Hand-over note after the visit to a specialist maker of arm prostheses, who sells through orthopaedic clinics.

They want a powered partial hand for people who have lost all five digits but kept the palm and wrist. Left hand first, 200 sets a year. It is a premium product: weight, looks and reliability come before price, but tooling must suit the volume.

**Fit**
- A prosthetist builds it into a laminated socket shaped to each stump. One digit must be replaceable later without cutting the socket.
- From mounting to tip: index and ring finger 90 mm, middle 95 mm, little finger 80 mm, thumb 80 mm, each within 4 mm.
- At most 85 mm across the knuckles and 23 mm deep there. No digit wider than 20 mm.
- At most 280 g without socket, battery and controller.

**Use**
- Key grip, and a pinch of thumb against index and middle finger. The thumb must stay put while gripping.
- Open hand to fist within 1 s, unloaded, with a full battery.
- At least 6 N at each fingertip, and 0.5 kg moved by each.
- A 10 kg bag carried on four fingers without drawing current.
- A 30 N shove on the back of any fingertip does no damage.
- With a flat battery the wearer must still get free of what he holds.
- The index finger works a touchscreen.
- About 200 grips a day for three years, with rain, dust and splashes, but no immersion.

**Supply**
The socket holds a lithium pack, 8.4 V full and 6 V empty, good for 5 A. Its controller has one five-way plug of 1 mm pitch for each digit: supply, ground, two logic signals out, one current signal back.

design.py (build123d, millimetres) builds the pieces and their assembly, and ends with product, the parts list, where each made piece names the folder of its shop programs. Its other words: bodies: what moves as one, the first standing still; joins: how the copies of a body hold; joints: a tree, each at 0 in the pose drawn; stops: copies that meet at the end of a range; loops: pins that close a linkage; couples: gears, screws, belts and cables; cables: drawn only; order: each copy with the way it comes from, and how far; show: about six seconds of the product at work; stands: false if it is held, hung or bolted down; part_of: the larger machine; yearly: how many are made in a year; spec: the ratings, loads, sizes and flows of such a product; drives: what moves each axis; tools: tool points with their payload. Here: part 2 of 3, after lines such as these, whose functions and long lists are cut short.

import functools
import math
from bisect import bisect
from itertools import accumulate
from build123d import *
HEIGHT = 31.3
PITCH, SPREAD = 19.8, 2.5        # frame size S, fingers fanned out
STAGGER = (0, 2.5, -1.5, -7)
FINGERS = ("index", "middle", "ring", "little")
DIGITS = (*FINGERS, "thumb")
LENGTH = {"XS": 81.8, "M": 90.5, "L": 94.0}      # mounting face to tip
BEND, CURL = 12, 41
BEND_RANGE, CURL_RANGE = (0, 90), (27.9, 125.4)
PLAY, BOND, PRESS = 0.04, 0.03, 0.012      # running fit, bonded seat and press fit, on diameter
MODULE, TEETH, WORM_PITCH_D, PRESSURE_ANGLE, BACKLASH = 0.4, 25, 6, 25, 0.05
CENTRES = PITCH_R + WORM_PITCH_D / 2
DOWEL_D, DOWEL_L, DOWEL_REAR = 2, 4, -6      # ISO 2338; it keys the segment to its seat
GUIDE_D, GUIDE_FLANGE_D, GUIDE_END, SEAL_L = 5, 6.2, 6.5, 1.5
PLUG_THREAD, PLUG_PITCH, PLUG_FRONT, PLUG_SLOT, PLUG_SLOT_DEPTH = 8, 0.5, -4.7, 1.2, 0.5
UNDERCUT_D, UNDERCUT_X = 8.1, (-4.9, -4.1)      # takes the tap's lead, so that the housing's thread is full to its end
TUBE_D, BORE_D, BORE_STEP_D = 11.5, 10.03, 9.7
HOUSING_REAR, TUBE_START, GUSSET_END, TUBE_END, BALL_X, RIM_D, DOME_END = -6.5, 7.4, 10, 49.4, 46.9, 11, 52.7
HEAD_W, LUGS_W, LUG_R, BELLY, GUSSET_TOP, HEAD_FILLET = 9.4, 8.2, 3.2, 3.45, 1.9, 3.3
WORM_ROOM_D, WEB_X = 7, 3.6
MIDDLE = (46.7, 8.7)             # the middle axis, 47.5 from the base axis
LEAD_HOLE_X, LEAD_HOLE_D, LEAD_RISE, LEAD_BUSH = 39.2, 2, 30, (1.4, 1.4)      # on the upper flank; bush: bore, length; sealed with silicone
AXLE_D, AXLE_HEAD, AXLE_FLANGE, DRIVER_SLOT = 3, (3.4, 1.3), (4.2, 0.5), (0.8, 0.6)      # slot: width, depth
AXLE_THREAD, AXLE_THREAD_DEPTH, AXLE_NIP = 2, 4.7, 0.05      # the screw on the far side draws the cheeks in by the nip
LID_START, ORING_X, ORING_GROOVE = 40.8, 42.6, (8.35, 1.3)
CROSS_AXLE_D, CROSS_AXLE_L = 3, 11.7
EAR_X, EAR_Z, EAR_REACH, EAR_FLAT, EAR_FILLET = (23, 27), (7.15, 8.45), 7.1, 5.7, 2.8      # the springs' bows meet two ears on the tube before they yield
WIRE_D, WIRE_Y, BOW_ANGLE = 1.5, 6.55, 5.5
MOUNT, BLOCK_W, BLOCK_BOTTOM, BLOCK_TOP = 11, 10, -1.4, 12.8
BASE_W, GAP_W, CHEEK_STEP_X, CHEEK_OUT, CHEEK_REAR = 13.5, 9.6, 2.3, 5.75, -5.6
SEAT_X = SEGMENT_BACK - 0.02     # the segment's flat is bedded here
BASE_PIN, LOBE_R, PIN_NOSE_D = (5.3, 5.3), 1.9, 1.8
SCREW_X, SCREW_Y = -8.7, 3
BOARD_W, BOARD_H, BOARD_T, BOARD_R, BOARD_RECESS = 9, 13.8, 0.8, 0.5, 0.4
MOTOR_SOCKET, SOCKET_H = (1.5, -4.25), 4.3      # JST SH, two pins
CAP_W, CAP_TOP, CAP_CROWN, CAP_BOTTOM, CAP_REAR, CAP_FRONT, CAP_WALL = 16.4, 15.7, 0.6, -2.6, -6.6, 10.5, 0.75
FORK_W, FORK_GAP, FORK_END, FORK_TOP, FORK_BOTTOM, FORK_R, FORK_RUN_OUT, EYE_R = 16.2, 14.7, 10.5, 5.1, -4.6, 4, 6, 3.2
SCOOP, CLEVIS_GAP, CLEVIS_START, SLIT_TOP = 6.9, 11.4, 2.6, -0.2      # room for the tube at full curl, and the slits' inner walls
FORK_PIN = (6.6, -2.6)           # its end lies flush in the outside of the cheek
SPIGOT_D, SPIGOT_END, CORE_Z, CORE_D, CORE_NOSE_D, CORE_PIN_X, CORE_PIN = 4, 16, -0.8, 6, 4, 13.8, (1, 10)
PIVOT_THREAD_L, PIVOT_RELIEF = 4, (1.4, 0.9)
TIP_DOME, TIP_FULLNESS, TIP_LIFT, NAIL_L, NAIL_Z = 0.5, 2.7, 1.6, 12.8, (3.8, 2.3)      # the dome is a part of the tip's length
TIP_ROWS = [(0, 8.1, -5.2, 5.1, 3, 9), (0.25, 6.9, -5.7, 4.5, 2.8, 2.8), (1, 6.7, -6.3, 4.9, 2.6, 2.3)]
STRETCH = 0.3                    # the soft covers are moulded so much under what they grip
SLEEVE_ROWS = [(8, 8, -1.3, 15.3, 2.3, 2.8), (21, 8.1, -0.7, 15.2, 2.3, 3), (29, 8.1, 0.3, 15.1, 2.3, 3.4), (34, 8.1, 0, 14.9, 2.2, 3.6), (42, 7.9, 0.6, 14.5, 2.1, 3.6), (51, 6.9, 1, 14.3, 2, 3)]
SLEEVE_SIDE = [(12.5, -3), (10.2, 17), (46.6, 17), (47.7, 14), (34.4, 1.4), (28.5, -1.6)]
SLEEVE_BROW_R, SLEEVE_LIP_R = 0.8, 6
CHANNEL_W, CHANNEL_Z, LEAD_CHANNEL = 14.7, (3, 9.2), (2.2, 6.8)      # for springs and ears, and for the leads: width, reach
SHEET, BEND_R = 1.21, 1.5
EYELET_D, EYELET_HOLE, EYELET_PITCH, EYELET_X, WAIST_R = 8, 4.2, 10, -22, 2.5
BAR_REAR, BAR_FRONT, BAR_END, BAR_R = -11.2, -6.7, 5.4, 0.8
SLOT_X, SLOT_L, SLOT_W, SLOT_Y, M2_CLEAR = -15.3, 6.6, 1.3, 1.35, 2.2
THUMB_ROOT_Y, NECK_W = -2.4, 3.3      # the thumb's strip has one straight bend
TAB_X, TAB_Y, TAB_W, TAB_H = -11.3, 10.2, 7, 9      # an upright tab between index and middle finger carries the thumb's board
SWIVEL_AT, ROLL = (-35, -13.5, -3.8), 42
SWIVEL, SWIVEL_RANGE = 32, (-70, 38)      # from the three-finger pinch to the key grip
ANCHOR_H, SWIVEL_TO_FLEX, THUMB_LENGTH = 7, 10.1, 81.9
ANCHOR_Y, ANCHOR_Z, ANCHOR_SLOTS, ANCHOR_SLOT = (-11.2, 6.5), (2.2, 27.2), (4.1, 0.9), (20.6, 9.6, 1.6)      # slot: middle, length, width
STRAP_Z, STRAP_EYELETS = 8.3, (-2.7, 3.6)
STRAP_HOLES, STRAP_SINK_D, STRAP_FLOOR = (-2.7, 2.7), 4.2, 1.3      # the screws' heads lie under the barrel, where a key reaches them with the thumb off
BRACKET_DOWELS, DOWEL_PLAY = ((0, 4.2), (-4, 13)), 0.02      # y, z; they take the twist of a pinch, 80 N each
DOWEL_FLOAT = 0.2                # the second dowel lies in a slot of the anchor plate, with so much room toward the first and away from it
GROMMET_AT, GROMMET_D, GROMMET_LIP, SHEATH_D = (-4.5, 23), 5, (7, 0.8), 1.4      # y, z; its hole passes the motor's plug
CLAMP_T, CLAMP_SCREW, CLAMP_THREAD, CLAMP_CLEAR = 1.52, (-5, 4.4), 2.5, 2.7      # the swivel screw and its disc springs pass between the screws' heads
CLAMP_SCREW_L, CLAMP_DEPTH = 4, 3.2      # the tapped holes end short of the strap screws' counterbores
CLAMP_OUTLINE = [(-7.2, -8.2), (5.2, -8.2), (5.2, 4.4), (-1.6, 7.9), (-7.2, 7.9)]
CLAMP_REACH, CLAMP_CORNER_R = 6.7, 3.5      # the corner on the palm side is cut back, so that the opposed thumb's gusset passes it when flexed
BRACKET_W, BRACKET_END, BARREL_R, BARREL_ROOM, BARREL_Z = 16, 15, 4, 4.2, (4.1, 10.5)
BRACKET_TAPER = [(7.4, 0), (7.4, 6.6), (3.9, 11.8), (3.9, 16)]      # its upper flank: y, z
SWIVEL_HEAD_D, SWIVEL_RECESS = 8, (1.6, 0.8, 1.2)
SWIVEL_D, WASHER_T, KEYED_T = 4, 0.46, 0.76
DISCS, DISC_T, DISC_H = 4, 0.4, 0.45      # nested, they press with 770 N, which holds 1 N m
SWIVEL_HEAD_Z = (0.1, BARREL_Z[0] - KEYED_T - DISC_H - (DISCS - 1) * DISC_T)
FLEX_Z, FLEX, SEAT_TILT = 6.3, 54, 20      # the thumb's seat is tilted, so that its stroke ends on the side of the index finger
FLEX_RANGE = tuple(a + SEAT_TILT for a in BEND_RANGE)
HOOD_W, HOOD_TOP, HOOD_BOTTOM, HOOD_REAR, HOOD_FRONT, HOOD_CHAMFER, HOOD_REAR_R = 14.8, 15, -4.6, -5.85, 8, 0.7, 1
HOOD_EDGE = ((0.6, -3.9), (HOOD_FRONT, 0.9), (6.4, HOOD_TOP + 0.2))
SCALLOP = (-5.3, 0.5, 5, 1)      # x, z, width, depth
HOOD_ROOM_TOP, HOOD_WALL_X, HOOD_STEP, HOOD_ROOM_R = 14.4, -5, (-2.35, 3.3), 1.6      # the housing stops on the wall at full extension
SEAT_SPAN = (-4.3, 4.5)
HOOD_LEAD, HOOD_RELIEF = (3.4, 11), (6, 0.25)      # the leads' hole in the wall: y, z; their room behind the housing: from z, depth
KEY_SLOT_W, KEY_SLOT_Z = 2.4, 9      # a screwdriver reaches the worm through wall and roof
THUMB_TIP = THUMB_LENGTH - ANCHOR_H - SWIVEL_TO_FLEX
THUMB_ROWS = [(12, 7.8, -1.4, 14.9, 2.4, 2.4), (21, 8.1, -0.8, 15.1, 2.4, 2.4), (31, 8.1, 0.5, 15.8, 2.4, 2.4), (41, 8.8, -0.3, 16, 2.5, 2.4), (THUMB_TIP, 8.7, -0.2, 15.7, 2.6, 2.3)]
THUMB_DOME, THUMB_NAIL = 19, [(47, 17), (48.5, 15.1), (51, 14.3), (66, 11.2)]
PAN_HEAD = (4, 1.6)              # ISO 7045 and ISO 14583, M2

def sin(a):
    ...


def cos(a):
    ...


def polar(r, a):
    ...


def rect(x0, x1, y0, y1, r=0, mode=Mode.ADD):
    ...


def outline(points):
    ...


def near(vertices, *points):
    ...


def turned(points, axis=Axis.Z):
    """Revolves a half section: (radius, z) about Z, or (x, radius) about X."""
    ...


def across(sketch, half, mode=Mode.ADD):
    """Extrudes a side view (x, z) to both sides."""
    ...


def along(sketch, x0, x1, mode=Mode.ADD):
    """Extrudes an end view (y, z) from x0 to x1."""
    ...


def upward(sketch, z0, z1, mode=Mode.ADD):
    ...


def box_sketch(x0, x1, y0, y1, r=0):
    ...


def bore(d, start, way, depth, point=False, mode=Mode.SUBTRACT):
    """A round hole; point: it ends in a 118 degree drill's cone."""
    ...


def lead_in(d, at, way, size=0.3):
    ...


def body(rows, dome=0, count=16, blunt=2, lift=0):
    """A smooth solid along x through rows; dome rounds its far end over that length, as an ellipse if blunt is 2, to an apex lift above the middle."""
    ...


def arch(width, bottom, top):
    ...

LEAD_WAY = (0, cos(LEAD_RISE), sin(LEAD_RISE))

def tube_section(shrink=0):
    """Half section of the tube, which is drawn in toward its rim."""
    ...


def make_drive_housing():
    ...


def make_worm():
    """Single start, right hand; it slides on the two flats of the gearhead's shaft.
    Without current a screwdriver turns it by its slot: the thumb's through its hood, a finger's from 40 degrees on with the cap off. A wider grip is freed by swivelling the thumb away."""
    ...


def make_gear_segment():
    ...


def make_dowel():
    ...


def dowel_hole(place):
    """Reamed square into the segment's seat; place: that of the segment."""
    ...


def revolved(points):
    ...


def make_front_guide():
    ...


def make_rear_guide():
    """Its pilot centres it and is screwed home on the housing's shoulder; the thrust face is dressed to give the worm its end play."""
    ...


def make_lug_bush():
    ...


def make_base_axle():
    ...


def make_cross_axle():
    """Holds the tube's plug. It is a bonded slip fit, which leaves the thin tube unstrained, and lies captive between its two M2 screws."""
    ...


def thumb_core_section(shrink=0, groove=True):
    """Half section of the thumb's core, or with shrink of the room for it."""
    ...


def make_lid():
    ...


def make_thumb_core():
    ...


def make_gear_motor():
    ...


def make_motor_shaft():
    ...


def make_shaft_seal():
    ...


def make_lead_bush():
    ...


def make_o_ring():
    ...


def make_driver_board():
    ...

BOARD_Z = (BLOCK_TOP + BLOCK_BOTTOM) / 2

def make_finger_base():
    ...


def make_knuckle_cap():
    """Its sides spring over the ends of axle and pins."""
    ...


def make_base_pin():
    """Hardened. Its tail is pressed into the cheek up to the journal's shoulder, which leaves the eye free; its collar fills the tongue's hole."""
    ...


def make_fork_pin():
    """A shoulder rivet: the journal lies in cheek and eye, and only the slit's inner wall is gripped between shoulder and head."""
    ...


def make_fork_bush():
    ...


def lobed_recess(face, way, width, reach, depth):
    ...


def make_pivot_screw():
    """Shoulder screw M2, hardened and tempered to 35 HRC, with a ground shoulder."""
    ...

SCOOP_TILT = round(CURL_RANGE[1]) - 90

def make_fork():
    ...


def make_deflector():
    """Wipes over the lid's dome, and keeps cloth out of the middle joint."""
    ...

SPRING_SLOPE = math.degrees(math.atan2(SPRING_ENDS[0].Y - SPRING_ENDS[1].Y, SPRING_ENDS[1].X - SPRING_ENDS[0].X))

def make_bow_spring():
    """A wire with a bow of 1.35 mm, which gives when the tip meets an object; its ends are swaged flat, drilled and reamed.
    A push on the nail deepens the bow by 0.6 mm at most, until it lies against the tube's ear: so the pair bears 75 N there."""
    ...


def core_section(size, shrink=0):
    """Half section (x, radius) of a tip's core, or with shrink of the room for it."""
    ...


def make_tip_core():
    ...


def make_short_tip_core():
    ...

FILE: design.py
@functools.cache
def tip_skin(size):
    """The fingertip's outside, with the flat of its nail."""
    end = LENGTH[size] - MOUNT - MIDDLE[0]
    rows = [(FORK_END + f * (end - FORK_END), *rest) for f, *rest in TIP_ROWS]
    root = max(end - NAIL_L, FORK_END + 1)
    with BuildSketch() as nail:
        with BuildLine():
            heel, start, above = (root, FORK_TOP + 0.5), (root + 3, NAIL_Z[0]), FORK_TOP + 2
            SagittaArc(heel, start, -0.3)
            Polyline(start, (end + 1, NAIL_Z[1]), (end + 1, above), (root, above), heel)
        make_face()
    with BuildPart() as p:
        add(body(rows, TIP_DOME * (end - FORK_END), 22, TIP_FULLNESS, TIP_LIFT))
        across(nail.sketch, FORK_W, Mode.SUBTRACT)
        for side in (-1, 1):
            bore(CORE_PIN[0], (CORE_PIN_X, side * 2, CORE_Z), (0, side, 0), FORK_W)
    return p.part


def tip_room(size):
    with BuildPart() as core:
        turned(core_section(size, STRETCH / 2), Axis.X)
    with BuildPart() as p:
        with Locations((0, 0, CORE_Z)):
            add(core.part)
        across(outline([(FORK_END - 1, 2 * FORK_BOTTOM), *(((SCOOP - z * sin(SCOOP_TILT)) / cos(SCOOP_TILT), z) for z in (2 * FORK_BOTTOM, CORE_Z - 1))]), CLEVIS_GAP / 2)
    return p.part


def fingertip(size):
    with BuildPart() as p:
        add(tip_skin(size))
        add(tip_room(size), mode=Mode.SUBTRACT)
    return p.part


def make_fingertip_m():
    return fingertip("M")


def make_fingertip_l():
    return fingertip("L")


def make_fingertip_xs():
    return fingertip("XS")


@functools.cache
def sleeve_skin():
    with BuildSketch() as side:
        add(outline(SLEEVE_SIDE))
        fillet(near(side.vertices(), SLEEVE_SIDE[3]), SLEEVE_BROW_R)
        fillet(near(side.vertices(), SLEEVE_SIDE[4]), SLEEVE_LIP_R)
    with BuildPart() as p:
        add(body(SLEEVE_ROWS))
        across(side.sketch, FORK_W, Mode.INTERSECT)
    return p.part


def lead_channel():
    """End view of the leads' way under a cover, on the tube's upper flank, away from what is gripped."""
    width, reach = LEAD_CHANNEL
    with BuildSketch() as s, Locations(Location((0, CENTRES, 0), LEAD_RISE)):
        rect(0, reach, -width / 2, width / 2, 0.6)
    return s.sketch


def sleeve_room():
    with BuildSketch() as s:
        with Locations((0, CENTRES)):
            Circle((TUBE_D - STRETCH) / 2)
        rect(-CHANNEL_W / 2, CHANNEL_W / 2, *CHANNEL_Z, 0.8)
    with BuildPart() as p:
        along(s.sketch, SLEEVE_ROWS[0][0], SLEEVE_ROWS[-1][0])
        along(lead_channel(), SLEEVE_ROWS[0][0], LEAD_HOLE_X + LEAD_HOLE_D)
    return p.part


def make_sleeve():
    with BuildPart() as p:
        add(sleeve_skin())
        add(sleeve_room(), mode=Mode.SUBTRACT)
    return p.part


def make_spring_pin():
    d, length = CORE_PIN
    return revolved([(0.3, -length / 2), (d / 2 - 0.1, -length / 2), (d / 2, 0.2 - length / 2), (d / 2, length / 2 - 0.2), (d / 2 - 0.1, length / 2), (0.3, length / 2)])


# ---------------------------------------------------------------- Frames

STATIONS = [Location((x, i * PITCH, 0), (0, 0, i * SPREAD)) for i, x in enumerate(STAGGER)]
BEND_START_Y = SWIVEL_AT[1] + (ANCHOR_H + SHEET - (BLOCK_BOTTOM - SHEET - SWIVEL_AT[2]) * cos(ROLL)) / sin(ROLL) + (BEND_R + SHEET) * math.tan(math.radians(ROLL / 2))
STRAP_X = SWIVEL_AT[0] - STRAP_Z
STRAP_START = -(BEND_START_Y - (BEND_R + SHEET) * sin(ROLL) - SWIVEL_AT[1]) * cos(ROLL) + (BLOCK_BOTTOM + BEND_R - (BEND_R + SHEET) * cos(ROLL) - SWIVEL_AT[2]) * sin(ROLL)


def eyelets(xs, y=0):
    """A chain of round eyelets with waists between them."""
    r = EYELET_D / 2
    with BuildSketch() as s:
        with Locations(*((x, y) for x in xs)):
            Circle(r)
        for a, b in zip(xs, xs[1:]):
            half = abs(b - a) / 2
            off = math.sqrt((r + WAIST_R) ** 2 - half ** 2)
            x, h = (a + b) / 2, off * r / (r + WAIST_R)
            w = half * WAIST_R / (r + WAIST_R)
            with BuildLine():
                ThreePointArc((x - w, y + h), (x, y + off - WAIST_R), (x + w, y + h))
                Polyline((x + w, y + h), (x + half, y), (x + w, y - h))
                ThreePointArc((x + w, y - h), (x, y - off + WAIST_R), (x - w, y - h))
                Polyline((x - w, y - h), (x - half, y), (x - w, y + h))
            make_face()
    return s.sketch


def strip(count, y=0):
    """A slotted root and its eyelets, which the prosthetist bends and laminates into the socket."""
    xs = [EYELET_X - k * EYELET_PITCH for k in range(count)]
    with BuildSketch() as s:
        add(eyelets(xs, y))
        rect(EYELET_X, BAR_REAR + 1, y - EYELET_D / 2, y + EYELET_D / 2)
        with Locations(*((x, y) for x in xs)):
            Circle(EYELET_HOLE / 2, mode=Mode.SUBTRACT)
        with Locations((SLOT_X, y - SLOT_Y), (SLOT_X, y + SLOT_Y)):
            SlotOverall(SLOT_L, SLOT_W, mode=Mode.SUBTRACT)
    return s.sketch


def frame_outline(palm=False):
    """The stepped crossbar with a strip behind each finger; on the palm side the index strip runs on to the thumb."""
    def at(i, x, y):
        return tuple((STATIONS[i] * Pos(x, y)).position)[:2]

    first = THUMB_ROOT_Y - EYELET_D / 2 if palm else -BAR_END
    sides = lambda i, inner: (-inner if i else first, inner if i < 3 else BAR_END)
    front = [at(i, BAR_FRONT, y) for i in range(4) for y in sides(i, CAP_W / 2 + 0.4)]
    rear = [at(i, BAR_REAR, y) for i in range(4) for y in sides(i, BAR_END + 0.8)]
    with BuildSketch() as s:
        add(outline(front + rear[::-1]))
        fillet(near(s.vertices(), *front, *rear[1 if palm else 0:]), BAR_R)
        for i, place in enumerate(STATIONS):
            with Locations(place):
                add(strip(1, THUMB_ROOT_Y) if palm and i == 0 else strip(3))
                with Locations((SCREW_X, -SCREW_Y), (SCREW_X, SCREW_Y)):
                    Circle(M2_CLEAR / 2, mode=Mode.SUBTRACT)
        if palm:
            r, joint = EYELET_D / 2, EYELET_X - EYELET_D / 2 + 1
            far = BEND_START_Y + NECK_W
            neck = [(joint, THUMB_ROOT_Y - NECK_W / 2), (STRAP_X + r, BEND_START_Y), (STRAP_X - r, BEND_START_Y), (STRAP_X - r, far), (STRAP_X + r, far), (joint, THUMB_ROOT_Y + NECK_W / 2)]
            with BuildSketch(mode=Mode.PRIVATE) as link:
                add(outline(neck))
                fillet(near(link.vertices(), neck[3], neck[4]), WAIST_R)
            add(link.sketch)
            rect(TAB_X, BAR_REAR + 3, TAB_Y - TAB_W / 2, TAB_Y + TAB_W / 2)
    return s.sketch


def strap_outline():
    """The end of the thumb's strip, which places the thumb until its anchor plate is laminated in; x runs from the bend outward."""
    xs = [y - STRAP_START for y in STRAP_EYELETS]
    with BuildSketch() as s:
        add(eyelets(xs))
        rect(0, xs[0], -EYELET_D / 2, EYELET_D / 2)
        rect(-EYELET_D, 0, -EYELET_D, EYELET_D, mode=Mode.SUBTRACT)
    return s.sketch


def tab_outline():
    """The upright part of the tab; x runs from the bend outward."""
    with BuildSketch() as s:
        rect(0, TAB_H, -TAB_W / 2, TAB_W / 2)
        fillet(s.vertices().group_by(Axis.X)[-1], BAR_R)
    return s.sketch


STRAP_END = Pos(STRAP_X, BEND_START_Y, SHEET + BEND_R) * Rot(-ROLL, 0, 0) * Pos(0, 0, -SHEET - BEND_R) * Rot(0, 0, -90)      # its underside, where the bend ends
TAB_FACE = TAB_X - BEND_R - SHEET


def make_back_frame():
    with BuildPart() as p:
        upward(frame_outline(), 0, SHEET)
    return p.part


def make_palm_frame():
    with BuildPart() as p:
        upward(frame_outline(True), 0, SHEET)
        revolve(Plane.XZ.offset(-BEND_START_Y) * box_sketch(STRAP_X - EYELET_D / 2, STRAP_X + EYELET_D / 2, 0, SHEET), Axis((0, BEND_START_Y, SHEET + BEND_R), (-1, 0, 0)), ROLL)
        extrude(STRAP_END * strap_outline(), SHEET, dir=(0, sin(ROLL), cos(ROLL)))
        for y in STRAP_HOLES:
            bore(2, (STRAP_END * Pos(y - STRAP_START, 0)).position, (0, sin(ROLL), cos(ROLL)), SHEET)
        revolve(Plane.YZ.offset(TAB_X) * box_sketch(TAB_Y - TAB_W / 2, TAB_Y + TAB_W / 2, 0, SHEET), Axis((TAB_X, 0, SHEET + BEND_R), (0, 1, 0)), 90)
        extrude(Plane(origin=(TAB_FACE, TAB_Y, SHEET + BEND_R), x_dir=(0, 0, 1), z_dir=(1, 0, 0)) * tab_outline(), SHEET, dir=(1, 0, 0))
    return p.part


# ---------------------------------------------------------------- Thumb

def anchor_outline():
    """x: along the swivel axis; y: up the plate."""
    middle, length, width = ANCHOR_SLOT
    with BuildSketch() as s:
        rect(*ANCHOR_Z, *ANCHOR_Y, 1)
        with Locations(*((middle, y) for y in ANCHOR_SLOTS)):
            SlotOverall(length, width, mode=Mode.SUBTRACT)
        with Locations(*((STRAP_Z, y) for y in STRAP_HOLES)):
            Circle(M2_CLEAR / 2, mode=Mode.SUBTRACT)
        with Locations(GROMMET_AT[::-1]):
            Circle(GROMMET_D / 2, mode=Mode.SUBTRACT)
    return s.sketch


DOWEL_HOLE_AT, DOWEL_SLOT_AT = ((z, y) for y, z in BRACKET_DOWELS)


def dowel_slot():
    """It points at the round hole, so its flanks take the twist whatever the dowels' distance."""
    line = Vector(DOWEL_SLOT_AT) - Vector(DOWEL_HOLE_AT)
    with BuildSketch() as s, Locations(DOWEL_SLOT_AT):
        SlotCenterToCenter(2 * DOWEL_FLOAT, DOWEL_D + DOWEL_PLAY, rotation=math.degrees(math.atan2(line.Y, line.X)))
    return s.sketch


def make_anchor_plate():
    with BuildPart() as p:
        upward(anchor_outline(), 0, SHEET)
        with Locations((*DOWEL_HOLE_AT, SHEET)):
            Hole((DOWEL_D + DOWEL_PLAY) / 2)
        upward(dowel_slot(), 0, SHEET, Mode.SUBTRACT)
    return p.part


def make_plate_grommet():
    """Slit, so that it goes round the cable after the plug has passed the plate."""
    r, hole, (lip, t) = SHEATH_D / 2, GROMMET_D / 2, GROMMET_LIP
    return revolved([(r, -t), (lip / 2, -t), (lip / 2, 0), (hole, 0), (hole, SHEET), (lip / 2, SHEET), (lip / 2, SHEET + t), (r, SHEET + t)])


CLAMP_SCREWS = [(CLAMP_SCREW[0], side * CLAMP_SCREW[1]) for side in (-1, 1)]


def clamp_outline():
    with BuildSketch() as s:
        add(outline(CLAMP_OUTLINE))
        with Locations(Rot(0, 0, SWIVEL_RANGE[0])):
            rect(CLAMP_REACH, BRACKET_W, -BRACKET_W, BRACKET_W, mode=Mode.SUBTRACT)
        fillet(near(s.vertices(), CLAMP_OUTLINE[1]), CLAMP_CORNER_R)
        fillet(near(s.vertices(), *CLAMP_OUTLINE[2:4]), 5)
        fillet(near(s.vertices(), CLAMP_OUTLINE[0], CLAMP_OUTLINE[4]), 2.6)
    return s.sketch


def make_clamp_plate():
    with BuildPart() as p:
        upward(clamp_outline(), 0, CLAMP_T)
        Hole(SWIVEL_HEAD_D / 2)
        with Locations(*CLAMP_SCREWS):
            Hole(CLAMP_CLEAR / 2)
    return p.part


def stop_point(side, k):
    """A point on one of the two faces that end the swivel, k beside the thumb's centre line."""
    a = SWIVEL_RANGE[side > 0]
    return (BARREL_ROOM * cos(a) - side * k * sin(a), BARREL_ROOM * sin(a) + side * k * cos(a))


def bracket_outline(arm):
    """With arm: the rear arm that takes the swivel screw; else the saddle round the barrel."""
    ends = {}
    for side in (-1, 1):
        a = SWIVEL_RANGE[side > 0]
        to_side, to_plate = (BRACKET_W / 2 - BARREL_ROOM * abs(sin(a))) / cos(a), (ANCHOR_H + BARREL_ROOM * cos(a)) / abs(sin(a))
        flank = [stop_point(side, to_side), (-ANCHOR_H, side * BRACKET_W / 2)] if to_side < to_plate else [stop_point(side, to_plate)]
        ends[side] = [polar(BARREL_R, a) if arm else polar(BARREL_ROOM, a + side * 90), stop_point(side, BARREL_ROOM), *flank]
    with BuildSketch() as s:
        with BuildLine():
            Polyline(*ends[-1], *ends[1][::-1])
            ThreePointArc(ends[1][0], (BARREL_R, 0) if arm else (-BARREL_ROOM, 0), ends[-1][0])
        make_face()
    return s.sketch


def make_thumb_bracket():
    with BuildPart() as p:
        upward(bracket_outline(False), CLAMP_T, BARREL_Z[1] + WASHER_T)
        upward(bracket_outline(True), BARREL_Z[1] + WASHER_T, BRACKET_END)
        along(outline([*BRACKET_TAPER, (BRACKET_W, BRACKET_TAPER[-1][1]), (BRACKET_W, 0)]), -BRACKET_W, BRACKET_W, Mode.SUBTRACT)
        bore(SWIVEL_D, (0, 0, BARREL_Z[1]), (0, 0, 1), BRACKET_END)
        for x, y in CLAMP_SCREWS:
            bore(CLAMP_THREAD, (x, y, CLAMP_T), (0, 0, 1), CLAMP_DEPTH)
            bore(CLAMP_THREAD - 0.45, (x, y, CLAMP_T), (0, 0, 1), CLAMP_DEPTH + 0.7, point=True)
        for y in STRAP_HOLES:
            bore(M2_CLEAR, (-ANCHOR_H, y, STRAP_Z), (1, 0, 0), STRAP_FLOOR)
            bore(STRAP_SINK_D, (STRAP_FLOOR - ANCHOR_H, y, STRAP_Z), (1, 0, 0), 2 * ANCHOR_H)
        for y, z in BRACKET_DOWELS:
            bore(DOWEL_D, (-ANCHOR_H, y, z), (1, 0, 0), DOWEL_L - SHEET + 0.3)
            bore(DOWEL_D - 0.15, (-ANCHOR_H, y, z), (1, 0, 0), DOWEL_L - SHEET + 0.8, point=True)
    return p.part


SWIVEL_SCREW = [(0, SWIVEL_HEAD_Z[0]), ((SWIVEL_HEAD_D - PLAY) / 2 - 0.3, SWIVEL_HEAD_Z[0]), ((SWIVEL_HEAD_D - PLAY) / 2, SWIVEL_HEAD_Z[0] + 0.3),
                ((SWIVEL_HEAD_D - PLAY) / 2, SWIVEL_HEAD_Z[1]), ((SWIVEL_D - PLAY) / 2, SWIVEL_HEAD_Z[1]), ((SWIVEL_D - PLAY) / 2, BARREL_Z[1] - 1.1),
                (1.5, BARREL_Z[1] - 1.1), (1.5, BARREL_Z[1]), (SWIVEL_D / 2, BARREL_Z[1]), (SWIVEL_D / 2, BRACKET_END - 0.5), (SWIVEL_D / 2 - 0.5, BRACKET_END), (0, BRACKET_END)]


def make_swivel_screw():
    """Its head sits in the clamp plate and presses the disc springs: that sets the swivel's friction."""
    with BuildPart() as p:
        turned(SWIVEL_SCREW)
        lobed_recess(SWIVEL_HEAD_Z[0], 1, *SWIVEL_RECESS)
    return p.part


def washer_outline():
    with BuildSketch() as s:
        Circle(BARREL_R)
        Circle((SWIVEL_D + 0.3) / 2, mode=Mode.SUBTRACT)
    return s.sketch


def make_friction_washer():
    with BuildPart() as p:
        upward(washer_outline(), 0, WASHER_T)
    return p.part


def keyed_outline():
    """The friction washer with two horns, which lie against the flanks of the bracket's saddle."""
    with BuildSketch() as s:
        for side, a in zip((-1, 1), SWIVEL_RANGE):
            ahead, aside = Vector(polar(BARREL_R, a)), Vector(polar(BARREL_R, a + side * 90))
            add(outline([(0, 0), ahead, ahead + aside, aside][::side]))
            fillet(near(s.vertices(), tuple(ahead + aside)[:2]), 0.5)
        Circle(BARREL_R)
        Circle((SWIVEL_D + 0.3) / 2, mode=Mode.SUBTRACT)
    return s.sketch


def make_keyed_washer():
    """It can't turn with the thumb, so the swivel's friction doesn't undo the screw."""
    with BuildPart() as p:
        upward(keyed_outline(), 0, KEYED_T)
    return p.part


def make_disc_spring():
    """DIN 2093 A 8: 0.6 high when free, pressed by three quarters of its travel."""
    return revolved([(2.1, 0), (2.3, 0), (4, DISC_H - DISC_T), (4, DISC_H), (3.6, DISC_H), (2.1, DISC_T)])


SEAT = Rot(0, SEAT_TILT, 0)


def hood_room(bottom=None):
    """End view of the room for the housing; with a bottom: a part of it that runs on above the segment's seat."""
    with BuildSketch() as s:
        add(arch(GAP_W, bottom or 2 * HOOD_BOTTOM, HOOD_ROOM_TOP))
        if bottom:
            fillet(s.vertices().group_by(Axis.Y)[0], HOOD_ROOM_R)
    return s.sketch


def seat_pockets():
    """Seen along the seat's tilt, with their depths: the way of the gusset at full flexion, and the seat."""
    return [(box_sketch(-GAP_W / 2, GAP_W / 2, 3 * SEAT_SPAN[0], 0, HOOD_ROOM_R), HOOD_STEP[0]), (box_sketch(-GAP_W / 2, GAP_W / 2, *SEAT_SPAN, HOOD_ROOM_R), SEAT_X)]


def hood_underside():
    return [(HOOD_REAR - 1, HOOD_BOTTOM), (SEAT_X, HOOD_BOTTOM), *HOOD_EDGE]


def barrel_outline():
    with BuildSketch() as s:
        with Locations((-SWIVEL_TO_FLEX, 0)):
            Circle(BARREL_R)
        rect(-SWIVEL_TO_FLEX, HOOD_REAR, -BARREL_R, BARREL_R)
    return s.sketch


def scallop_outline():
    x, z, width, _ = SCALLOP
    with BuildSketch() as s:
        with Locations((x - 1, z)):
            SlotCenterToCenter(2, width)
    return s.sketch


def make_thumb_base():
    far = HOOD_W
    with BuildPart() as cheeks:
        across(outline([(HOOD_REAR - 2, HOOD_BOTTOM), *hood_underside()[1:], (HOOD_REAR - 2, HOOD_EDGE[-1][1])]), HOOD_W / 2)
        chamfer([edge for face in cheeks.faces().filter_by(Plane.XZ) for edge in face.edges().filter_by(lambda e: e.center().Z < HOOD_TOP)], HOOD_CHAMFER)
    with BuildPart() as p:
        along(arch(HOOD_W, HOOD_BOTTOM - 1, HOOD_TOP), HOOD_REAR, HOOD_FRONT + 1)
        fillet(p.faces().sort_by(Axis.X)[0].edges().sort_by(Axis.Z)[1:], HOOD_REAR_R)
        add(cheeks.part, mode=Mode.INTERSECT)
        along(hood_room(), HOOD_STEP[0], far, Mode.SUBTRACT)
        along(hood_room(HOOD_STEP[1]), HOOD_WALL_X, HOOD_STEP[0], Mode.SUBTRACT)
        along(hood_room(HOOD_RELIEF[0]), HOOD_WALL_X - HOOD_RELIEF[1], HOOD_WALL_X, Mode.SUBTRACT)
        for pocket, floor in seat_pockets():
            extrude(SEAT * Plane.YZ.offset(floor).location * pocket, -floor, mode=Mode.SUBTRACT)
        extrude(Plane.XZ.offset(-HOOD_W / 2) * scallop_outline(), SCALLOP[3], dir=(0, -1, 0), mode=Mode.SUBTRACT)
        along(box_sketch(-KEY_SLOT_W / 2, KEY_SLOT_W / 2, KEY_SLOT_Z, 2 * HOOD_TOP), -far, far, Mode.SUBTRACT)
        upward(barrel_outline(), BARREL_Z[0] - FLEX_Z, BARREL_Z[1] - FLEX_Z)
        bore(SWIVEL_D, (-SWIVEL_TO_FLEX, 0, -far), (0, 0, 1), 2 * far)
        lead_in(SWIVEL_D, (-SWIVEL_TO_FLEX, 0, BARREL_Z[0] - FLEX_Z), (0, 0, 1), 0.2)
        bore(AXLE_D, (0, -far, 0), (0, 1, 0), 2 * far)
        bore(AXLE_FLANGE[0] + 0.1, (0, HOOD_W / 2, 0), (0, -1, 0), HOOD_W - BASE_W)
        bore(LEAD_HOLE_D, (0, *HOOD_LEAD), (-1, 0, 0), far)
        dowel_hole(SEAT)
    return p.part


@functools.cache
def thumb_skin():
    with BuildSketch() as nail:
        with BuildLine():
            ThreePointArc(*THUMB_NAIL[:3])
            Polyline(*THUMB_NAIL[2:], (THUMB_NAIL[3][0], THUMB_NAIL[0][1]), THUMB_NAIL[0])
        make_face()
    with BuildPart() as p:
        add(body(THUMB_ROWS, THUMB_DOME, 30))
        across(nail.sketch, HOOD_W, Mode.SUBTRACT)
    return p.part


def thumb_room():
    """The cover's bead lies in the core's groove, and the tube's ears and the heads of the cross axle's screws stand in its pockets: it can't slide or turn."""
    with BuildPart() as core:
        turned(tube_section(STRETCH / 2), Axis.X)
        turned(thumb_core_section(STRETCH / 2), Axis.X)
    with BuildPart() as p:
        with Locations((0, 0, CENTRES)):
            add(core.part)
        along(lead_channel(), GUSSET_END, LEAD_HOLE_X + LEAD_HOLE_D)
        along(box_sketch(-EAR_REACH - 0.1, EAR_REACH + 0.1, EAR_Z[0] - 1.2, EAR_Z[1] + 1.5, 0.8), EAR_X[0] - STRETCH, EAR_X[1] + STRETCH)
        for side in (-1, 1):
            bore(PAN_HEAD[0], (MIDDLE[0], 0, MIDDLE[1]), (0, side, 0), CROSS_AXLE_L / 2 + PAN_HEAD[1], mode=Mode.ADD)
    return p.part


def make_thumb_cover():
    with BuildPart() as p:
        add(thumb_skin())
        add(thumb_room(), mode=Mode.SUBTRACT)
    return p.part


def head_screw(d, length, head_d, head_h, crown, lobed=True):
    """A pan head on z = 0, the shank toward -z; its recess is hexalobular, or else a cross."""
    with BuildSketch() as s:
        with BuildLine():
            rim, top = (head_d / 2, head_h - crown), (0.42 * head_d / 2 + 0.2, head_h)
            Polyline(top, (0, head_h), (0, -length), (0.38 * d, -length), (d / 2, 0.12 * d - length), (d / 2, 0), (head_d / 2, 0), rim)
            SagittaArc(rim, top, -0.15 * crown)
        make_face()
    with BuildPart() as p:
        turned(s.sketch)
        with BuildSketch(Plane.XY.offset(head_h)):
            if lobed:
                with PolarLocations(0.19 * d, 6):
                    SlotCenterToCenter(0.38 * d, 0.2 * d)
                Circle(0.34 * d)
            else:
                Rectangle(0.9 * d, 0.25 * d)
                Rectangle(0.25 * d, 0.9 * d)
        extrude(amount=-0.6 * head_h, mode=Mode.SUBTRACT)
    return p.part


def make_frame_screw():
    return head_screw(2, 4, *PAN_HEAD, 0.9)


def make_strap_screw():
    return head_screw(2, 4, *PAN_HEAD, 0.9)


def make_axle_screw():
    return head_screw(AXLE_THREAD, 4, *PAN_HEAD, 0.9, lobed=False)


def make_clamp_screw():
    return head_screw(CLAMP_THREAD, CLAMP_SCREW_L, 5, 2.1, 1.1)


# ---------------------------------------------------------------- Places

HAND = Pos(0, 0, HEIGHT)
MOUNT_FRAME = HAND * Plane(origin=SWIVEL_AT, x_dir=(0, -sin(ROLL), -cos(ROLL)), z_dir=(-1, 0, 0)).location
ANCHOR_FRAME = MOUNT_FRAME * Plane(origin=(-ANCHOR_H, 0, 0), x_dir=(0, 0, 1), z_dir=(-1, 0, 0)).location
BASES = [*(HAND * s for s in STATIONS), MOUNT_FRAME * Rot(0, 0, SWIVEL) * Pos(SWIVEL_TO_FLEX, 0, FLEX_Z)]
ANGLES = [BEND] * 4 + [FLEX]
TUBES = [b * Rot(0, a, 0) for b, a in zip(BASES, ANGLES)]
MOTORS = [t * Plane(origin=(0, 0, CENTRES), x_dir=(0, 0, -1), z_dir=(1, 0, 0)).location for t in TUBES]
FORKS = [t * Pos(MIDDLE[0], 0, MIDDLE[1]) * Rot(0, CURL, 0) for t in TUBES[:4]]
SEATS = [*BASES[:4], BASES[4] * SEAT]
WORMS = [m * Rot(0, 0, TEETH * (a - 90 % (360 / TEETH))) for m, a in zip(MOTORS, [BEND] * 4 + [FLEX - SEAT_TILT])]
REARWARD = Plane(origin=(0, 0, BOARD_Z), x_dir=(0, -1, 0), z_dir=(-1, 0, 0)).location      # all five boards face the wrist

BOARDS = [*(b * Pos(BOARD_RECESS - MOUNT, 0, 0) * REARWARD for b in BASES[:4]), HAND * Pos(TAB_FACE, TAB_Y, 0) * REARWARD]
LEAD_BUSHES = [*(t * Plane(origin=(LEAD_HOLE_X, 0, CENTRES), z_dir=LEAD_WAY).offset(TUBE_D / 2 - LEAD_BUSH[1]).location for t in TUBES),
               BASES[4] * Plane(origin=(HOOD_WALL_X - HOOD_RELIEF[1], *HOOD_LEAD), z_dir=(-1, 0, 0)).location]
SIDES = (-1, 1)


def toward(side):
    """Turns a piece's z to +y or -y."""
    return Rot(-90 * side, 0, 0)


AXLES = [*(b * toward(1) for b in BASES[:4]), BASES[4] * Pos(0, (BASE_W - HOOD_W) / 2, 0) * toward(-1)]


if __name__ == "__main__":
    housing, worm, segment, axle, cross_axle = make_drive_housing(), make_worm(), make_gear_segment(), make_base_axle(), make_cross_axle()
    front_guide, rear_guide, lug_bush, board, lead_bush = make_front_guide(), make_rear_guide(), make_lug_bush(), make_driver_board(), make_lead_bush()
    motor, shaft, seal, o_ring, lid = make_gear_motor(), make_motor_shaft(), make_shaft_seal(), make_o_ring(), make_lid()
    base, cap, base_pin, sleeve, spring = make_finger_base(), make_knuckle_cap(), make_base_pin(), make_sleeve(), make_bow_spring()
    fork, fork_bush, fork_pin, pivot_screw, deflector = make_fork(), make_fork_bush(), make_fork_pin(), make_pivot_screw(), make_deflector()
    core, tip, spring_pin, disc, dowel = make_tip_core(), make_fingertip_m(), make_spring_pin(), make_disc_spring(), make_dowel()
    frame_screw, strap_screw, clamp_screw, axle_screw = make_frame_screw(), make_strap_screw(), make_clamp_screw(), make_axle_screw()
    assembly = Compound(children=[
        HAND * Pos(0, 0, BLOCK_BOTTOM - SHEET) * make_palm_frame(),  # Palm frame-1
        HAND * Pos(0, 0, BLOCK_TOP) * make_back_frame(),  # Back frame-1
        *[b * Pos(SCREW_X, s * SCREW_Y, BLOCK_BOTTOM - SHEET) * Rot(180, 0, 0) * frame_screw for b in BASES[:4] for s in SIDES],  # Frame screw
        *[b * Pos(SCREW_X, s * SCREW_Y, BLOCK_TOP + SHEET) * frame_screw for b in BASES[:4] for s in SIDES],  # Frame screw
        *[b * base for b in BASES[:4]],  # Finger base
        *[b * cap for b in BASES[:4]],  # Knuckle cap
        *[b * Pos(BASE_PIN[0], 0, BASE_PIN[1]) * toward(s) * base_pin for b in BASES[:4] for s in SIDES],  # Base pin
        *[b * board for b in BOARDS],  # Driver board
        *[s * toward(-1) * segment for s in SEATS],  # Gear segment
        *[s * Pos(DOWEL_REAR, 0, 0) * Rot(0, 90, 0) * dowel for s in SEATS],  # Dowel
        *[ANCHOR_FRAME * Pos(z, y, SHEET - DOWEL_L) * dowel for y, z in BRACKET_DOWELS],  # Dowel
        *[a * Rot(0, 0, 35) * axle for a in AXLES],  # Base axle
        *[a * Pos(0, 0, BASE_W / 2) * axle_screw for a in AXLES],  # Axle screw
        *[TUBES[4] * Pos(MIDDLE[0], s * CROSS_AXLE_L / 2, MIDDLE[1]) * toward(s) * axle_screw for s in SIDES],  # Axle screw
        *[t * housing for t in TUBES],  # Drive housing
        *[t * Pos(0, s * LUGS_W / 2, 0) * toward(-s) * lug_bush for t in TUBES for s in SIDES],  # Lug bush
        *[m * Pos(0, 0, WEB_X) * front_guide for m in MOTORS],  # Front guide
        *[m * rear_guide for m in MOTORS],  # Rear guide
        *[w * worm for w in WORMS],  # Worm
        *[w * shaft for w in WORMS],  # Motor shaft
        *[m * motor for m in MOTORS],  # Gear motor
        *[m * Pos(0, 0, GUIDE_END) * seal for m in MOTORS],  # Shaft seal
        *[m * Pos(0, 0, ORING_X) * o_ring for m in MOTORS],  # O-ring
        *[place * lead_bush for place in LEAD_BUSHES],  # Lead bush
        *[t * Pos(0, 0, CENTRES) * lid for t in TUBES[:4]],  # Lid
        *[t * Pos(MIDDLE[0], 0, MIDDLE[1]) * toward(1) * cross_axle for t in TUBES],  # Cross axle
        *[t * sleeve for t in TUBES[:4]],  # Sleeve
        *[t * Pos(MIDDLE[0], s * CROSS_AXLE_L / 2, MIDDLE[1]) * toward(s) * Rot(0, 0, 20) * pivot_screw for t in TUBES[:4] for s in SIDES],  # Pivot screw
        *[b * Pos(BASE_PIN[0], s * WIRE_Y, BASE_PIN[1]) * Rot(0, SPRING_SLOPE, 0) * toward(-1) * spring for b in BASES[:4] for s in SIDES],  # Bow spring
        *[f * fork for f in FORKS],  # Fork
        *[f * Pos(0, s * FORK_GAP / 2, 0) * toward(s) * fork_bush for f in FORKS for s in SIDES],  # Fork bush
        *[f * Pos(FORK_PIN[0], 0, FORK_PIN[1]) * toward(s) * fork_pin for f in FORKS for s in SIDES],  # Fork pin
        *[f * deflector for f in FORKS],  # Deflector
        *[f * Pos(0, 0, CORE_Z) * core for f in FORKS[:3]],  # Tip core
        FORKS[3] * Pos(0, 0, CORE_Z) * make_short_tip_core(),  # Short tip core-1
        *[f * Pos(CORE_PIN_X, 0, CORE_Z) * toward(1) * spring_pin for f in FORKS],  # Spring pin
        *[f * tip for f in FORKS[::2]],  # Fingertip M
        FORKS[1] * make_fingertip_l(),  # Fingertip L-1
        FORKS[3] * make_fingertip_xs(),  # Fingertip XS-1
        ANCHOR_FRAME * make_anchor_plate(),  # Anchor plate-1
        ANCHOR_FRAME * Pos(*GROMMET_AT[::-1]) * make_plate_grommet(),  # Plate grommet-1
        *[ANCHOR_FRAME * Pos(STRAP_Z, y, -STRAP_FLOOR) * Rot(180, 0, 0) * strap_screw for y in STRAP_HOLES],  # Strap screw
        MOUNT_FRAME * make_thumb_bracket(),  # Thumb bracket-1
        MOUNT_FRAME * make_clamp_plate(),  # Clamp plate-1
        *[MOUNT_FRAME * Pos(x, y, 0) * Rot(180, 0, 0) * clamp_screw for x, y in CLAMP_SCREWS],  # Clamp screw
        MOUNT_FRAME * make_swivel_screw(),  # Swivel screw-1
        *[MOUNT_FRAME * Pos(0, 0, SWIVEL_HEAD_Z[1] + k * DISC_T) * disc for k in range(DISCS)],  # Disc spring
        MOUNT_FRAME * Pos(0, 0, BARREL_Z[0] - KEYED_T) * make_keyed_washer(),  # Keyed washer-1
        MOUNT_FRAME * Pos(0, 0, BARREL_Z[1]) * make_friction_washer(),  # Friction washer-1
        BASES[4] * make_thumb_base(),  # Thumb base-1
        TUBES[4] * Pos(0, 0, CENTRES) * make_thumb_core(),  # Thumb core-1
        TUBES[4] * make_thumb_cover(),  # Thumb cover-1
    ])


# ---------------------------------------------------------------- Product

def point(place, x=0, y=0, z=0):
    return [round(v, 4) for v in (place * Pos(x, y, z)).position]


def way(place, x=0, y=0, z=0):
    return [round(v, 6) for v in ((place * Pos(x, y, z)).position - place.position).normalized()]


def one(name, i):
    return f"{name}-{i + 1}"


def pair(name, i):
    return [f"{name}-{2 * i + 1}", f"{name}-{2 * i + 2}"]


def made(name, material, finish, **more):
    return {name: {"folder": name.lower().replace(" ", "_"), "material": material, "finish": finish, **more}}


def thread(male, d, pitch, start, end):
    return {"male": male, "d": d, "pitch": pitch, "from": start, "to": end}


ALLOY, STEEL, HARD_STEEL, SHEET_STEEL, BRONZE = "aluminium 7075-T6", "stainless steel 303", "stainless steel 420", "stainless steel 316", "phosphor bronze"
BRIGHT, GRAPHITE, SKIN = "stainless steel", "dark grey anodised aluminium", "#4b4b4d rubber"
MOTOR = "gear motor 10 mm, brushed coreless DC 8.4 V 0.8 A 6 ohm 27500 rpm, with planetary gearbox 64:1"
LOBED_SCREW = {"bought": "hexalobular pan head screw ISO 14583 M2 x 4, T6, A2", "finish": BRIGHT, "material": "stainless steel 304", "grams": 0.2,
               "threads": [thread(True, 2, 0.4, [0, 0, 0], [0, 0, -4])]}
CORES = ["Tip core-1", "Tip core-2", "Tip core-3", "Short tip core-1"]
TIPS = ["Fingertip M-1", "Fingertip L-1", "Fingertip M-2", "Fingertip XS-1"]
PLUGS = [*(one("Lid", i) for i in range(4)), "Thumb core-1"]
COVERS = [*(one("Sleeve", i) for i in range(4)), "Thumb cover-1"]
KNUCKLES = [*(one("Finger base", i) for i in range(4)), "Thumb base-1"]
CARRIERS = ["frame"] * 4 + ["thumb base"]
PAD = (6, -5.6)      # where a digit touches: behind its tip, and below its core

pieces = {
    **made("Palm frame", SHEET_STEEL, BRIGHT), **made("Back frame", SHEET_STEEL, BRIGHT),
    **made("Finger base", ALLOY, "grey anodised aluminium"),
    **made("Knuckle cap", "PA6", "#58595c plastic"), **made("Base pin", HARD_STEEL, BRIGHT),
    **made("Driver board", "FR4", "black plastic"), **made("Gear segment", HARD_STEEL, "steel"),
    **made("Base axle", HARD_STEEL, BRIGHT),
    **made("Drive housing", ALLOY, GRAPHITE, threads=[thread(False, PLUG_THREAD, PLUG_PITCH, [HOUSING_REAR, 0, CENTRES], [UNDERCUT_X[1], 0, CENTRES])]),
    **made("Lug bush", BRONZE, "bronze"), **made("Front guide", BRONZE, "bronze"),
    **made("Rear guide", BRONZE, "bronze", threads=[thread(True, PLUG_THREAD, PLUG_PITCH, [0, 0, HOUSING_REAR], [0, 0, PLUG_FRONT])]),
    **made("Worm", HARD_STEEL, "chrome"), **made("Lid", "acetal (POM)", "#444548 plastic"),
    **made("Cross axle", STEEL, BRIGHT, threads=[thread(False, 2, 0.4, [0, 0, -CROSS_AXLE_L / 2], [0, 0, CROSS_AXLE_L / 2])]),
    **made("Sleeve", "silicone", SKIN),
    **made("Pivot screw", HARD_STEEL, BRIGHT, threads=[thread(True, 2, 0.4, [0, 0, -PIVOT_THREAD_L], [0, 0, -PIVOT_RELIEF[1]])]),
    **made("Bow spring", "stainless spring steel 301", BRIGHT), **made("Fork", ALLOY, "polished aluminium"),
    **made("Fork bush", BRONZE, "nickel"), **made("Fork pin", "stainless steel 304", BRIGHT, set=True), **made("Deflector", "PA6", "black plastic"),
    **made("Tip core", "aluminium 6061-T6", "aluminium"), **made("Short tip core", "aluminium 6061-T6", "aluminium"),
    # The index tip is moulded in a conductive compound, for touchscreens
    **made("Fingertip M", "silicone", SKIN), **made("Fingertip L", "silicone", SKIN), **made("Fingertip XS", "silicone", SKIN),
    **made("Anchor plate", SHEET_STEEL, BRIGHT), **made("Clamp plate", SHEET_STEEL, BRIGHT),
    **made("Thumb bracket", STEEL, BRIGHT, threads=[thread(False, SWIVEL_D, 0.7, [0, 0, BARREL_Z[1] + WASHER_T], [0, 0, BRACKET_END])]),
    **made("Swivel screw", STEEL, "steel", threads=[thread(True, SWIVEL_D, 0.7, [0, 0, BARREL_Z[1]], [0, 0, BRACKET_END])]),
    **made("Friction washer", BRONZE, "bronze"), **made("Keyed washer", BRONZE, "bronze"),
    **made("Thumb base", ALLOY, "polished aluminium"),
    **made("Thumb core", "aluminium 6061-T6", "aluminium"), **made("Thumb cover", "silicone", SKIN),
    "Gear motor": {"bought": MOTOR, "finish": "steel", "material": "steel", "grams": 13.5},
    "Motor shaft": {"bought": MOTOR, "finish": "steel", "material": "steel", "grams": 0.3},
    "Shaft seal": {"bought": "rotary shaft seal 2 x 5 x 1.5 NBR", "finish": "black rubber", "material": "rubber NBR", "grams": 0.03},
    "O-ring": {"bought": "ORING 8x1"},
    "Lead bush": {"bought": "grommet of silicone sleeving 1.4 x 2, 1.4 long", "finish": "black rubber", "material": "silicone", "grams": 0.003},
    "Plate grommet": {"bought": "slit rubber grommet for a 5 mm hole in 1.2 mm sheet, bore 1.4", "finish": "black rubber", "material": "silicone", "grams": 0.09},
    "Dowel": {"bought": "ISO2338 2x4", "finish": BRIGHT},
    "Spring pin": {"bought": "spring pin ISO 8752 1 x 10 stainless", "finish": "blackened steel", "material": "stainless spring steel 301", "grams": 0.04},
    "Disc spring": {"bought": "disc spring DIN 2093 A 8 x 4.2 x 0.4, free height 0.6, stainless", "finish": BRIGHT, "material": "stainless spring steel 301", "grams": 0.11},
    "Frame screw": LOBED_SCREW, "Strap screw": LOBED_SCREW, "Axle screw": {"bought": "ISO7045 M2x4", "finish": BRIGHT},
    "Clamp screw": {"bought": f"hexalobular pan head screw ISO 14583 M2.5 x {CLAMP_SCREW_L}, T8, A2", "finish": BRIGHT, "material": "stainless steel 304", "grams": 0.4,
                    "threads": [thread(True, CLAMP_THREAD, 0.45, [0, 0, 0], [0, 0, -CLAMP_SCREW_L])]},
}

bodies = {"frame": ["Palm frame-1"], "thumb base": ["Thumb base-1", "Gear segment-5", "Dowel-5", "Base axle-5", "Axle screw-5", "Lead bush-6"]}
# Bushes are pressed in lightly, with retaining compound, and their flanges lie captive; all screws and the rear guides take thread locker.
BRACKET_PINS = ["Dowel-6", "Dowel-7"]
joins = [["Lead bush-6", "Thumb base-1", "glue"], *([c, "Thumb bracket-1", "press"] for c in BRACKET_PINS)]
loops, couples, drives, tools, order = [], [], [], [], []
COVER_SCREWS = ["Axle screw-6", "Axle screw-7"]
joints = [{"name": "thumb swivel", "type": "hinge", "on": "frame", "moves": "thumb base", "at": point(MOUNT_FRAME, z=FLEX_Z), "axis": way(MOUNT_FRAME, z=-1),
           "range": [SWIVEL - SWIVEL_RANGE[1], SWIVEL - SWIVEL_RANGE[0]], "holds_by": ["Keyed washer-1", "Thumb base-1"]}]
stops = [{"joint": "thumb swivel", "at": a, "between": ["Thumb base-1", "Thumb bracket-1"]} for a in joints[0]["range"]]

for i, name in enumerate(DIGITS):
    b, t, tube, finger = BASES[i], TUBES[i], one("Drive housing", i), i < 4
    low, high = BEND_RANGE if finger else FLEX_RANGE
    forward, back = way(t, x=1), way(t, x=-1)
    bodies[f"{name} phalanx"] = [tube, *pair("Lug bush", i), *(one(n, i) for n in ("Front guide", "Rear guide", "Gear motor", "Shaft seal", "O-ring", "Lead bush", "Cross axle")),
                                 PLUGS[i], COVERS[i], *(pair("Pivot screw", i) if finger else COVER_SCREWS)]
    bodies[f"{name} worm"] = [one("Worm", i), one("Motor shaft", i)]
    joins += [[c, tube, "press"] for c in (*pair("Lug bush", i), one("Front guide", i), one("Shaft seal", i))]
    joins.append([COVERS[i], tube, "press"])      # stretched on
    joins += [[one(n, i), tube, "glue"] for n in ("Gear motor", "Lead bush", "Cross axle")]      # the bonds let go when warmed, and the motor is pushed out through the worm
    joins += [[one("Dowel", i), KNUCKLES[i], "press"], [one("Gear segment", i), one("Dowel", i), "glue"], [one("Gear segment", i), KNUCKLES[i], "glue"]]
    joins.append([one("Driver board", i), KNUCKLES[i] if finger else "Palm frame-1", "glue"])
    joints += [{"name": name, "type": "hinge", "on": CARRIERS[i], "moves": f"{name} phalanx", "at": point(b), "axis": way(b, y=1), "range": [low - ANGLES[i], high - ANGLES[i]]},
               {"name": f"{name} worm", "type": "hinge", "on": f"{name} phalanx", "moves": f"{name} worm", "at": point(MOTORS[i]), "axis": forward}]
    couples.append({"follows": f"{name} worm", "drive": name, "ratio": TEETH, "between": [one("Worm", i), one("Gear segment", i)]})
    stops += [{"joint": name, "at": a - ANGLES[i], "between": [tube, KNUCKLES[i]]} for a in (low, high)]
    # 1.65 mNm (0.6 A, for strokes of 2 s) and 2.2 mNm (at the current limit) x 1600 x 0.73 in the gearhead x 0.29 in the worm and its guides; 27500 rpm / 1600 without load
    drives.append({"joint": name, "by": [one("Gear motor", i), one("Motor shaft", i)], "rated": 0.55, "peak": 0.74, "speed": 103})
    drive_steps = [
        {"put": [tube]},
        *({"put": [c], "from": way(t, y=s), "travel": 6} for c, s in zip(pair("Lug bush", i), SIDES)),
        *({"put": [one(n, i)], "from": back, "travel": 16} for n in ("Shaft seal", "Front guide", "Worm", "Rear guide")),
        {"put": [one("Gear motor", i), one("Motor shaft", i)], "from": forward, "travel": 52},
        {"put": [one("Lead bush", i)], "from": way(t, *LEAD_WAY), "travel": 4},
        {"group": f"{name} plug", "steps": [{"put": [PLUGS[i]]}, {"put": [one("O-ring", i)], "from": back, "travel": 5}]},
        {"put": [f"@{name} plug"], "from": forward, "travel": 12},
        {"put": [one("Cross axle", i)], "from": way(t, y=-1), "travel": 14},
        *({"put": [c], "from": way(t, y=s), "travel": 7} for c, s in zip([] if finger else COVER_SCREWS, SIDES)),
        {"put": [COVERS[i]], "from": forward, "travel": 50}]
    steps = [{"put": [KNUCKLES[i]]}, *({"put": [one(n, i)], "from": way(SEATS[i], x=1), "travel": 15} for n in ("Dowel", "Gear segment")),
             {"group": f"{name} drive", "steps": drive_steps}, {"put": [f"@{name} drive"], "path": [list(Vector(way(t, z=1)) * (25 if finger else 1.5)), list(Vector(way(b, x=1)) * 25)]},
             {"put": [one("Base axle", i)], "from": way(AXLES[i], z=-1), "travel": 18}, {"put": [one("Axle screw", i)], "from": way(AXLES[i], z=1), "travel": 7}]
    if finger:
        f = FORKS[i]
        bodies[f"{name} tip"] = [one("Fork", i), *pair("Fork bush", i), *pair("Fork pin", i), one("Deflector", i), CORES[i], one("Spring pin", i), TIPS[i]]
        joins += [[c, one("Fork", i), "press"] for c in (*pair("Fork bush", i), one("Spring pin", i))]
        joins += [[c, one("Fork", i), "stake"] for c in pair("Fork pin", i)]
        joins += [[c, KNUCKLES[i], "press"] for c in pair("Base pin", i)]
        joins += [[one("Knuckle cap", i), c, "snap"] for c in (one("Base axle", i), one("Axle screw", i), *pair("Base pin", i))]
        joins.append([one("Deflector", i), one("Fork", i), "glue"])
        joins.append([TIPS[i], CORES[i], "press"])      # stretched on, and held by the ends of the spring pin
        joints.append({"name": f"{name} curl", "type": "hinge", "on": f"{name} phalanx", "moves": f"{name} tip",
                       "at": point(f), "axis": way(f, y=1), "range": [CURL_RANGE[0] - CURL, CURL_RANGE[1] - CURL]})
        tip_steps = [{"put": [one("Fork", i)]}]
        for s, word, wire, bush, pin in zip(SIDES, ("near", "far"), pair("Bow spring", i), pair("Fork bush", i), pair("Fork pin", i)):
            link, inward = f"{name} {word} spring", Vector(way(f, y=-s)) * 3.5
            bodies[link] = [wire]
            joints.append({"name": link, "type": "hinge", "on": "frame", "moves": link, "at": point(b, BASE_PIN[0], s * WIRE_Y, BASE_PIN[1]), "axis": way(b, y=1)})
            loops.append({"between": [link, f"{name} tip"], "at": point(f, FORK_PIN[0], s * WIRE_Y, FORK_PIN[1]), "axis": way(f, y=1)})
            tip_steps += [{"put": [bush], "path": [list(inward), list(Vector(way(f, x=-1)) * 8)]},
                          {"put": [wire], "from": way(f, z=-1), "travel": 15},
                          {"put": [pin], "from": way(f, y=s), "travel": 5}]
        tip_steps += [{"put": [one("Deflector", i)], "path": [list(Vector(way(f, x=-1)) * 2), list(Vector(way(f, z=1)) * 6)]},
                      {"put": [CORES[i]], "from": way(f, x=1), "travel": 8}, {"put": [TIPS[i]], "from": way(f, x=1), "travel": 20},
                      {"put": [one("Spring pin", i)], "from": way(f, y=-1), "travel": 15}]
        steps += [{"group": f"{name} tip", "steps": tip_steps}, {"put": [f"@{name} tip"], "from": way(t, 1, 0, -0.05), "travel": 55},
                  *({"put": [c], "from": way(f, y=s), "travel": 8} for c, s in zip(pair("Pivot screw", i), SIDES)),
                  *({"put": [c], "from": way(b, y=s), "travel": 6} for c, s in zip(pair("Base pin", i), SIDES)),
                  {"put": [one("Knuckle cap", i)], "from": way(b, z=1), "travel": 22},
                  {"put": [one("Driver board", i)], "from": way(b, x=-1), "travel": 5}]
        reach = LENGTH[TIPS[i].split()[1].split("-")[0]] - MOUNT - MIDDLE[0]
        tools.append({"on": TIPS[i], "at": point(f, reach - PAD[0], 0, PAD[1]), "payload_kg": 0.5})
    else:
        tools.append({"on": COVERS[i], "at": point(t, THUMB_TIP - PAD[0], 0, CENTRES + PAD[1]), "payload_kg": 0.5})
        steps.append({"put": ["Lead bush-6"], "from": way(b, x=-1), "travel": 4})
    order.append({"group": name, "steps": steps})

outward, frontward, under, over = way(BASES[4], x=1), way(MOUNT_FRAME, z=-1), way(MOUNT_FRAME, x=1), way(MOUNT_FRAME, x=-1)
order += [
    {"group": "thumb mount", "steps": [
        {"put": ["Thumb bracket-1"]}, {"put": BRACKET_PINS, "from": over, "travel": 6}, {"put": ["Anchor plate-1"], "from": over, "travel": 6},
        {"put": ["Clamp plate-1"], "from": frontward, "travel": 8}, {"put": pair("Clamp screw", 0), "from": frontward, "travel": 8}]},
    {"put": ["Palm frame-1"]},
    {"put": ["Driver board-5"], "from": [-1, 0, 0], "travel": 5},
    {"put": ["@thumb mount"], "from": under, "travel": 15}, {"put": pair("Strap screw", 0), "from": under, "travel": 14},
    *({"put": [c], "from": under, "travel": 14} for c in ("Friction washer-1", "Keyed washer-1")), {"put": ["@thumb"], "from": outward, "travel": 15},
    *({"put": [c], "from": frontward, "travel": 20} for c in (*(one("Disc spring", k) for k in reversed(range(DISCS))), "Swivel screw-1")),
    {"put": ["Plate grommet-1"], "from": over, "travel": 5},
    *(step for i, name in enumerate(FINGERS) for step in ({"put": [f"@{name}"], "from": [0, 0, 1], "travel": 60}, {"put": pair("Frame screw", i), "from": [0, 0, -1], "travel": 8})),
    {"put": ["Back frame-1"], "from": [0, 0, 1], "travel": 10},
    {"put": [c for i in range(4, 8) for c in pair("Frame screw", i)], "from": [0, 0, 1], "travel": 8}]


PLUG_TOP = BOARD_T + SOCKET_H
# The thumb's sheath: from the hood across the swivel, through the anchor plate, and inside the socket between the strips to its board
SHEATH = [("thumb base", BASES[4], (HOOD_REAR, *HOOD_LEAD), (-1, -0.25, 0.4)),
          ("frame", MOUNT_FRAME, (-1.7, -2.8, 21.8), (-1, -1, 0.7)),
          *(("frame", MOUNT_FRAME, (x, *GROMMET_AT), (-1, 0, 0)) for x in (GROMMET_LIP[1] - ANCHOR_H, -ANCHOR_H - SHEET - GROMMET_LIP[1])),
          ("frame", HAND, (-55.5, 1, 2.5), (1, 1, 0)), ("frame", HAND, (-45, 6, 1), (1, 0.3, -0.1)),
          ("frame", BOARDS[4], (*MOTOR_SOCKET, PLUG_TOP + 4), (0, 0, -1))]


def cable(d, run):
    return {"d": d, "finish": "black plastic", "through": [[body, point(place, *p), way(place, *w)] for body, place, p, w in run]}
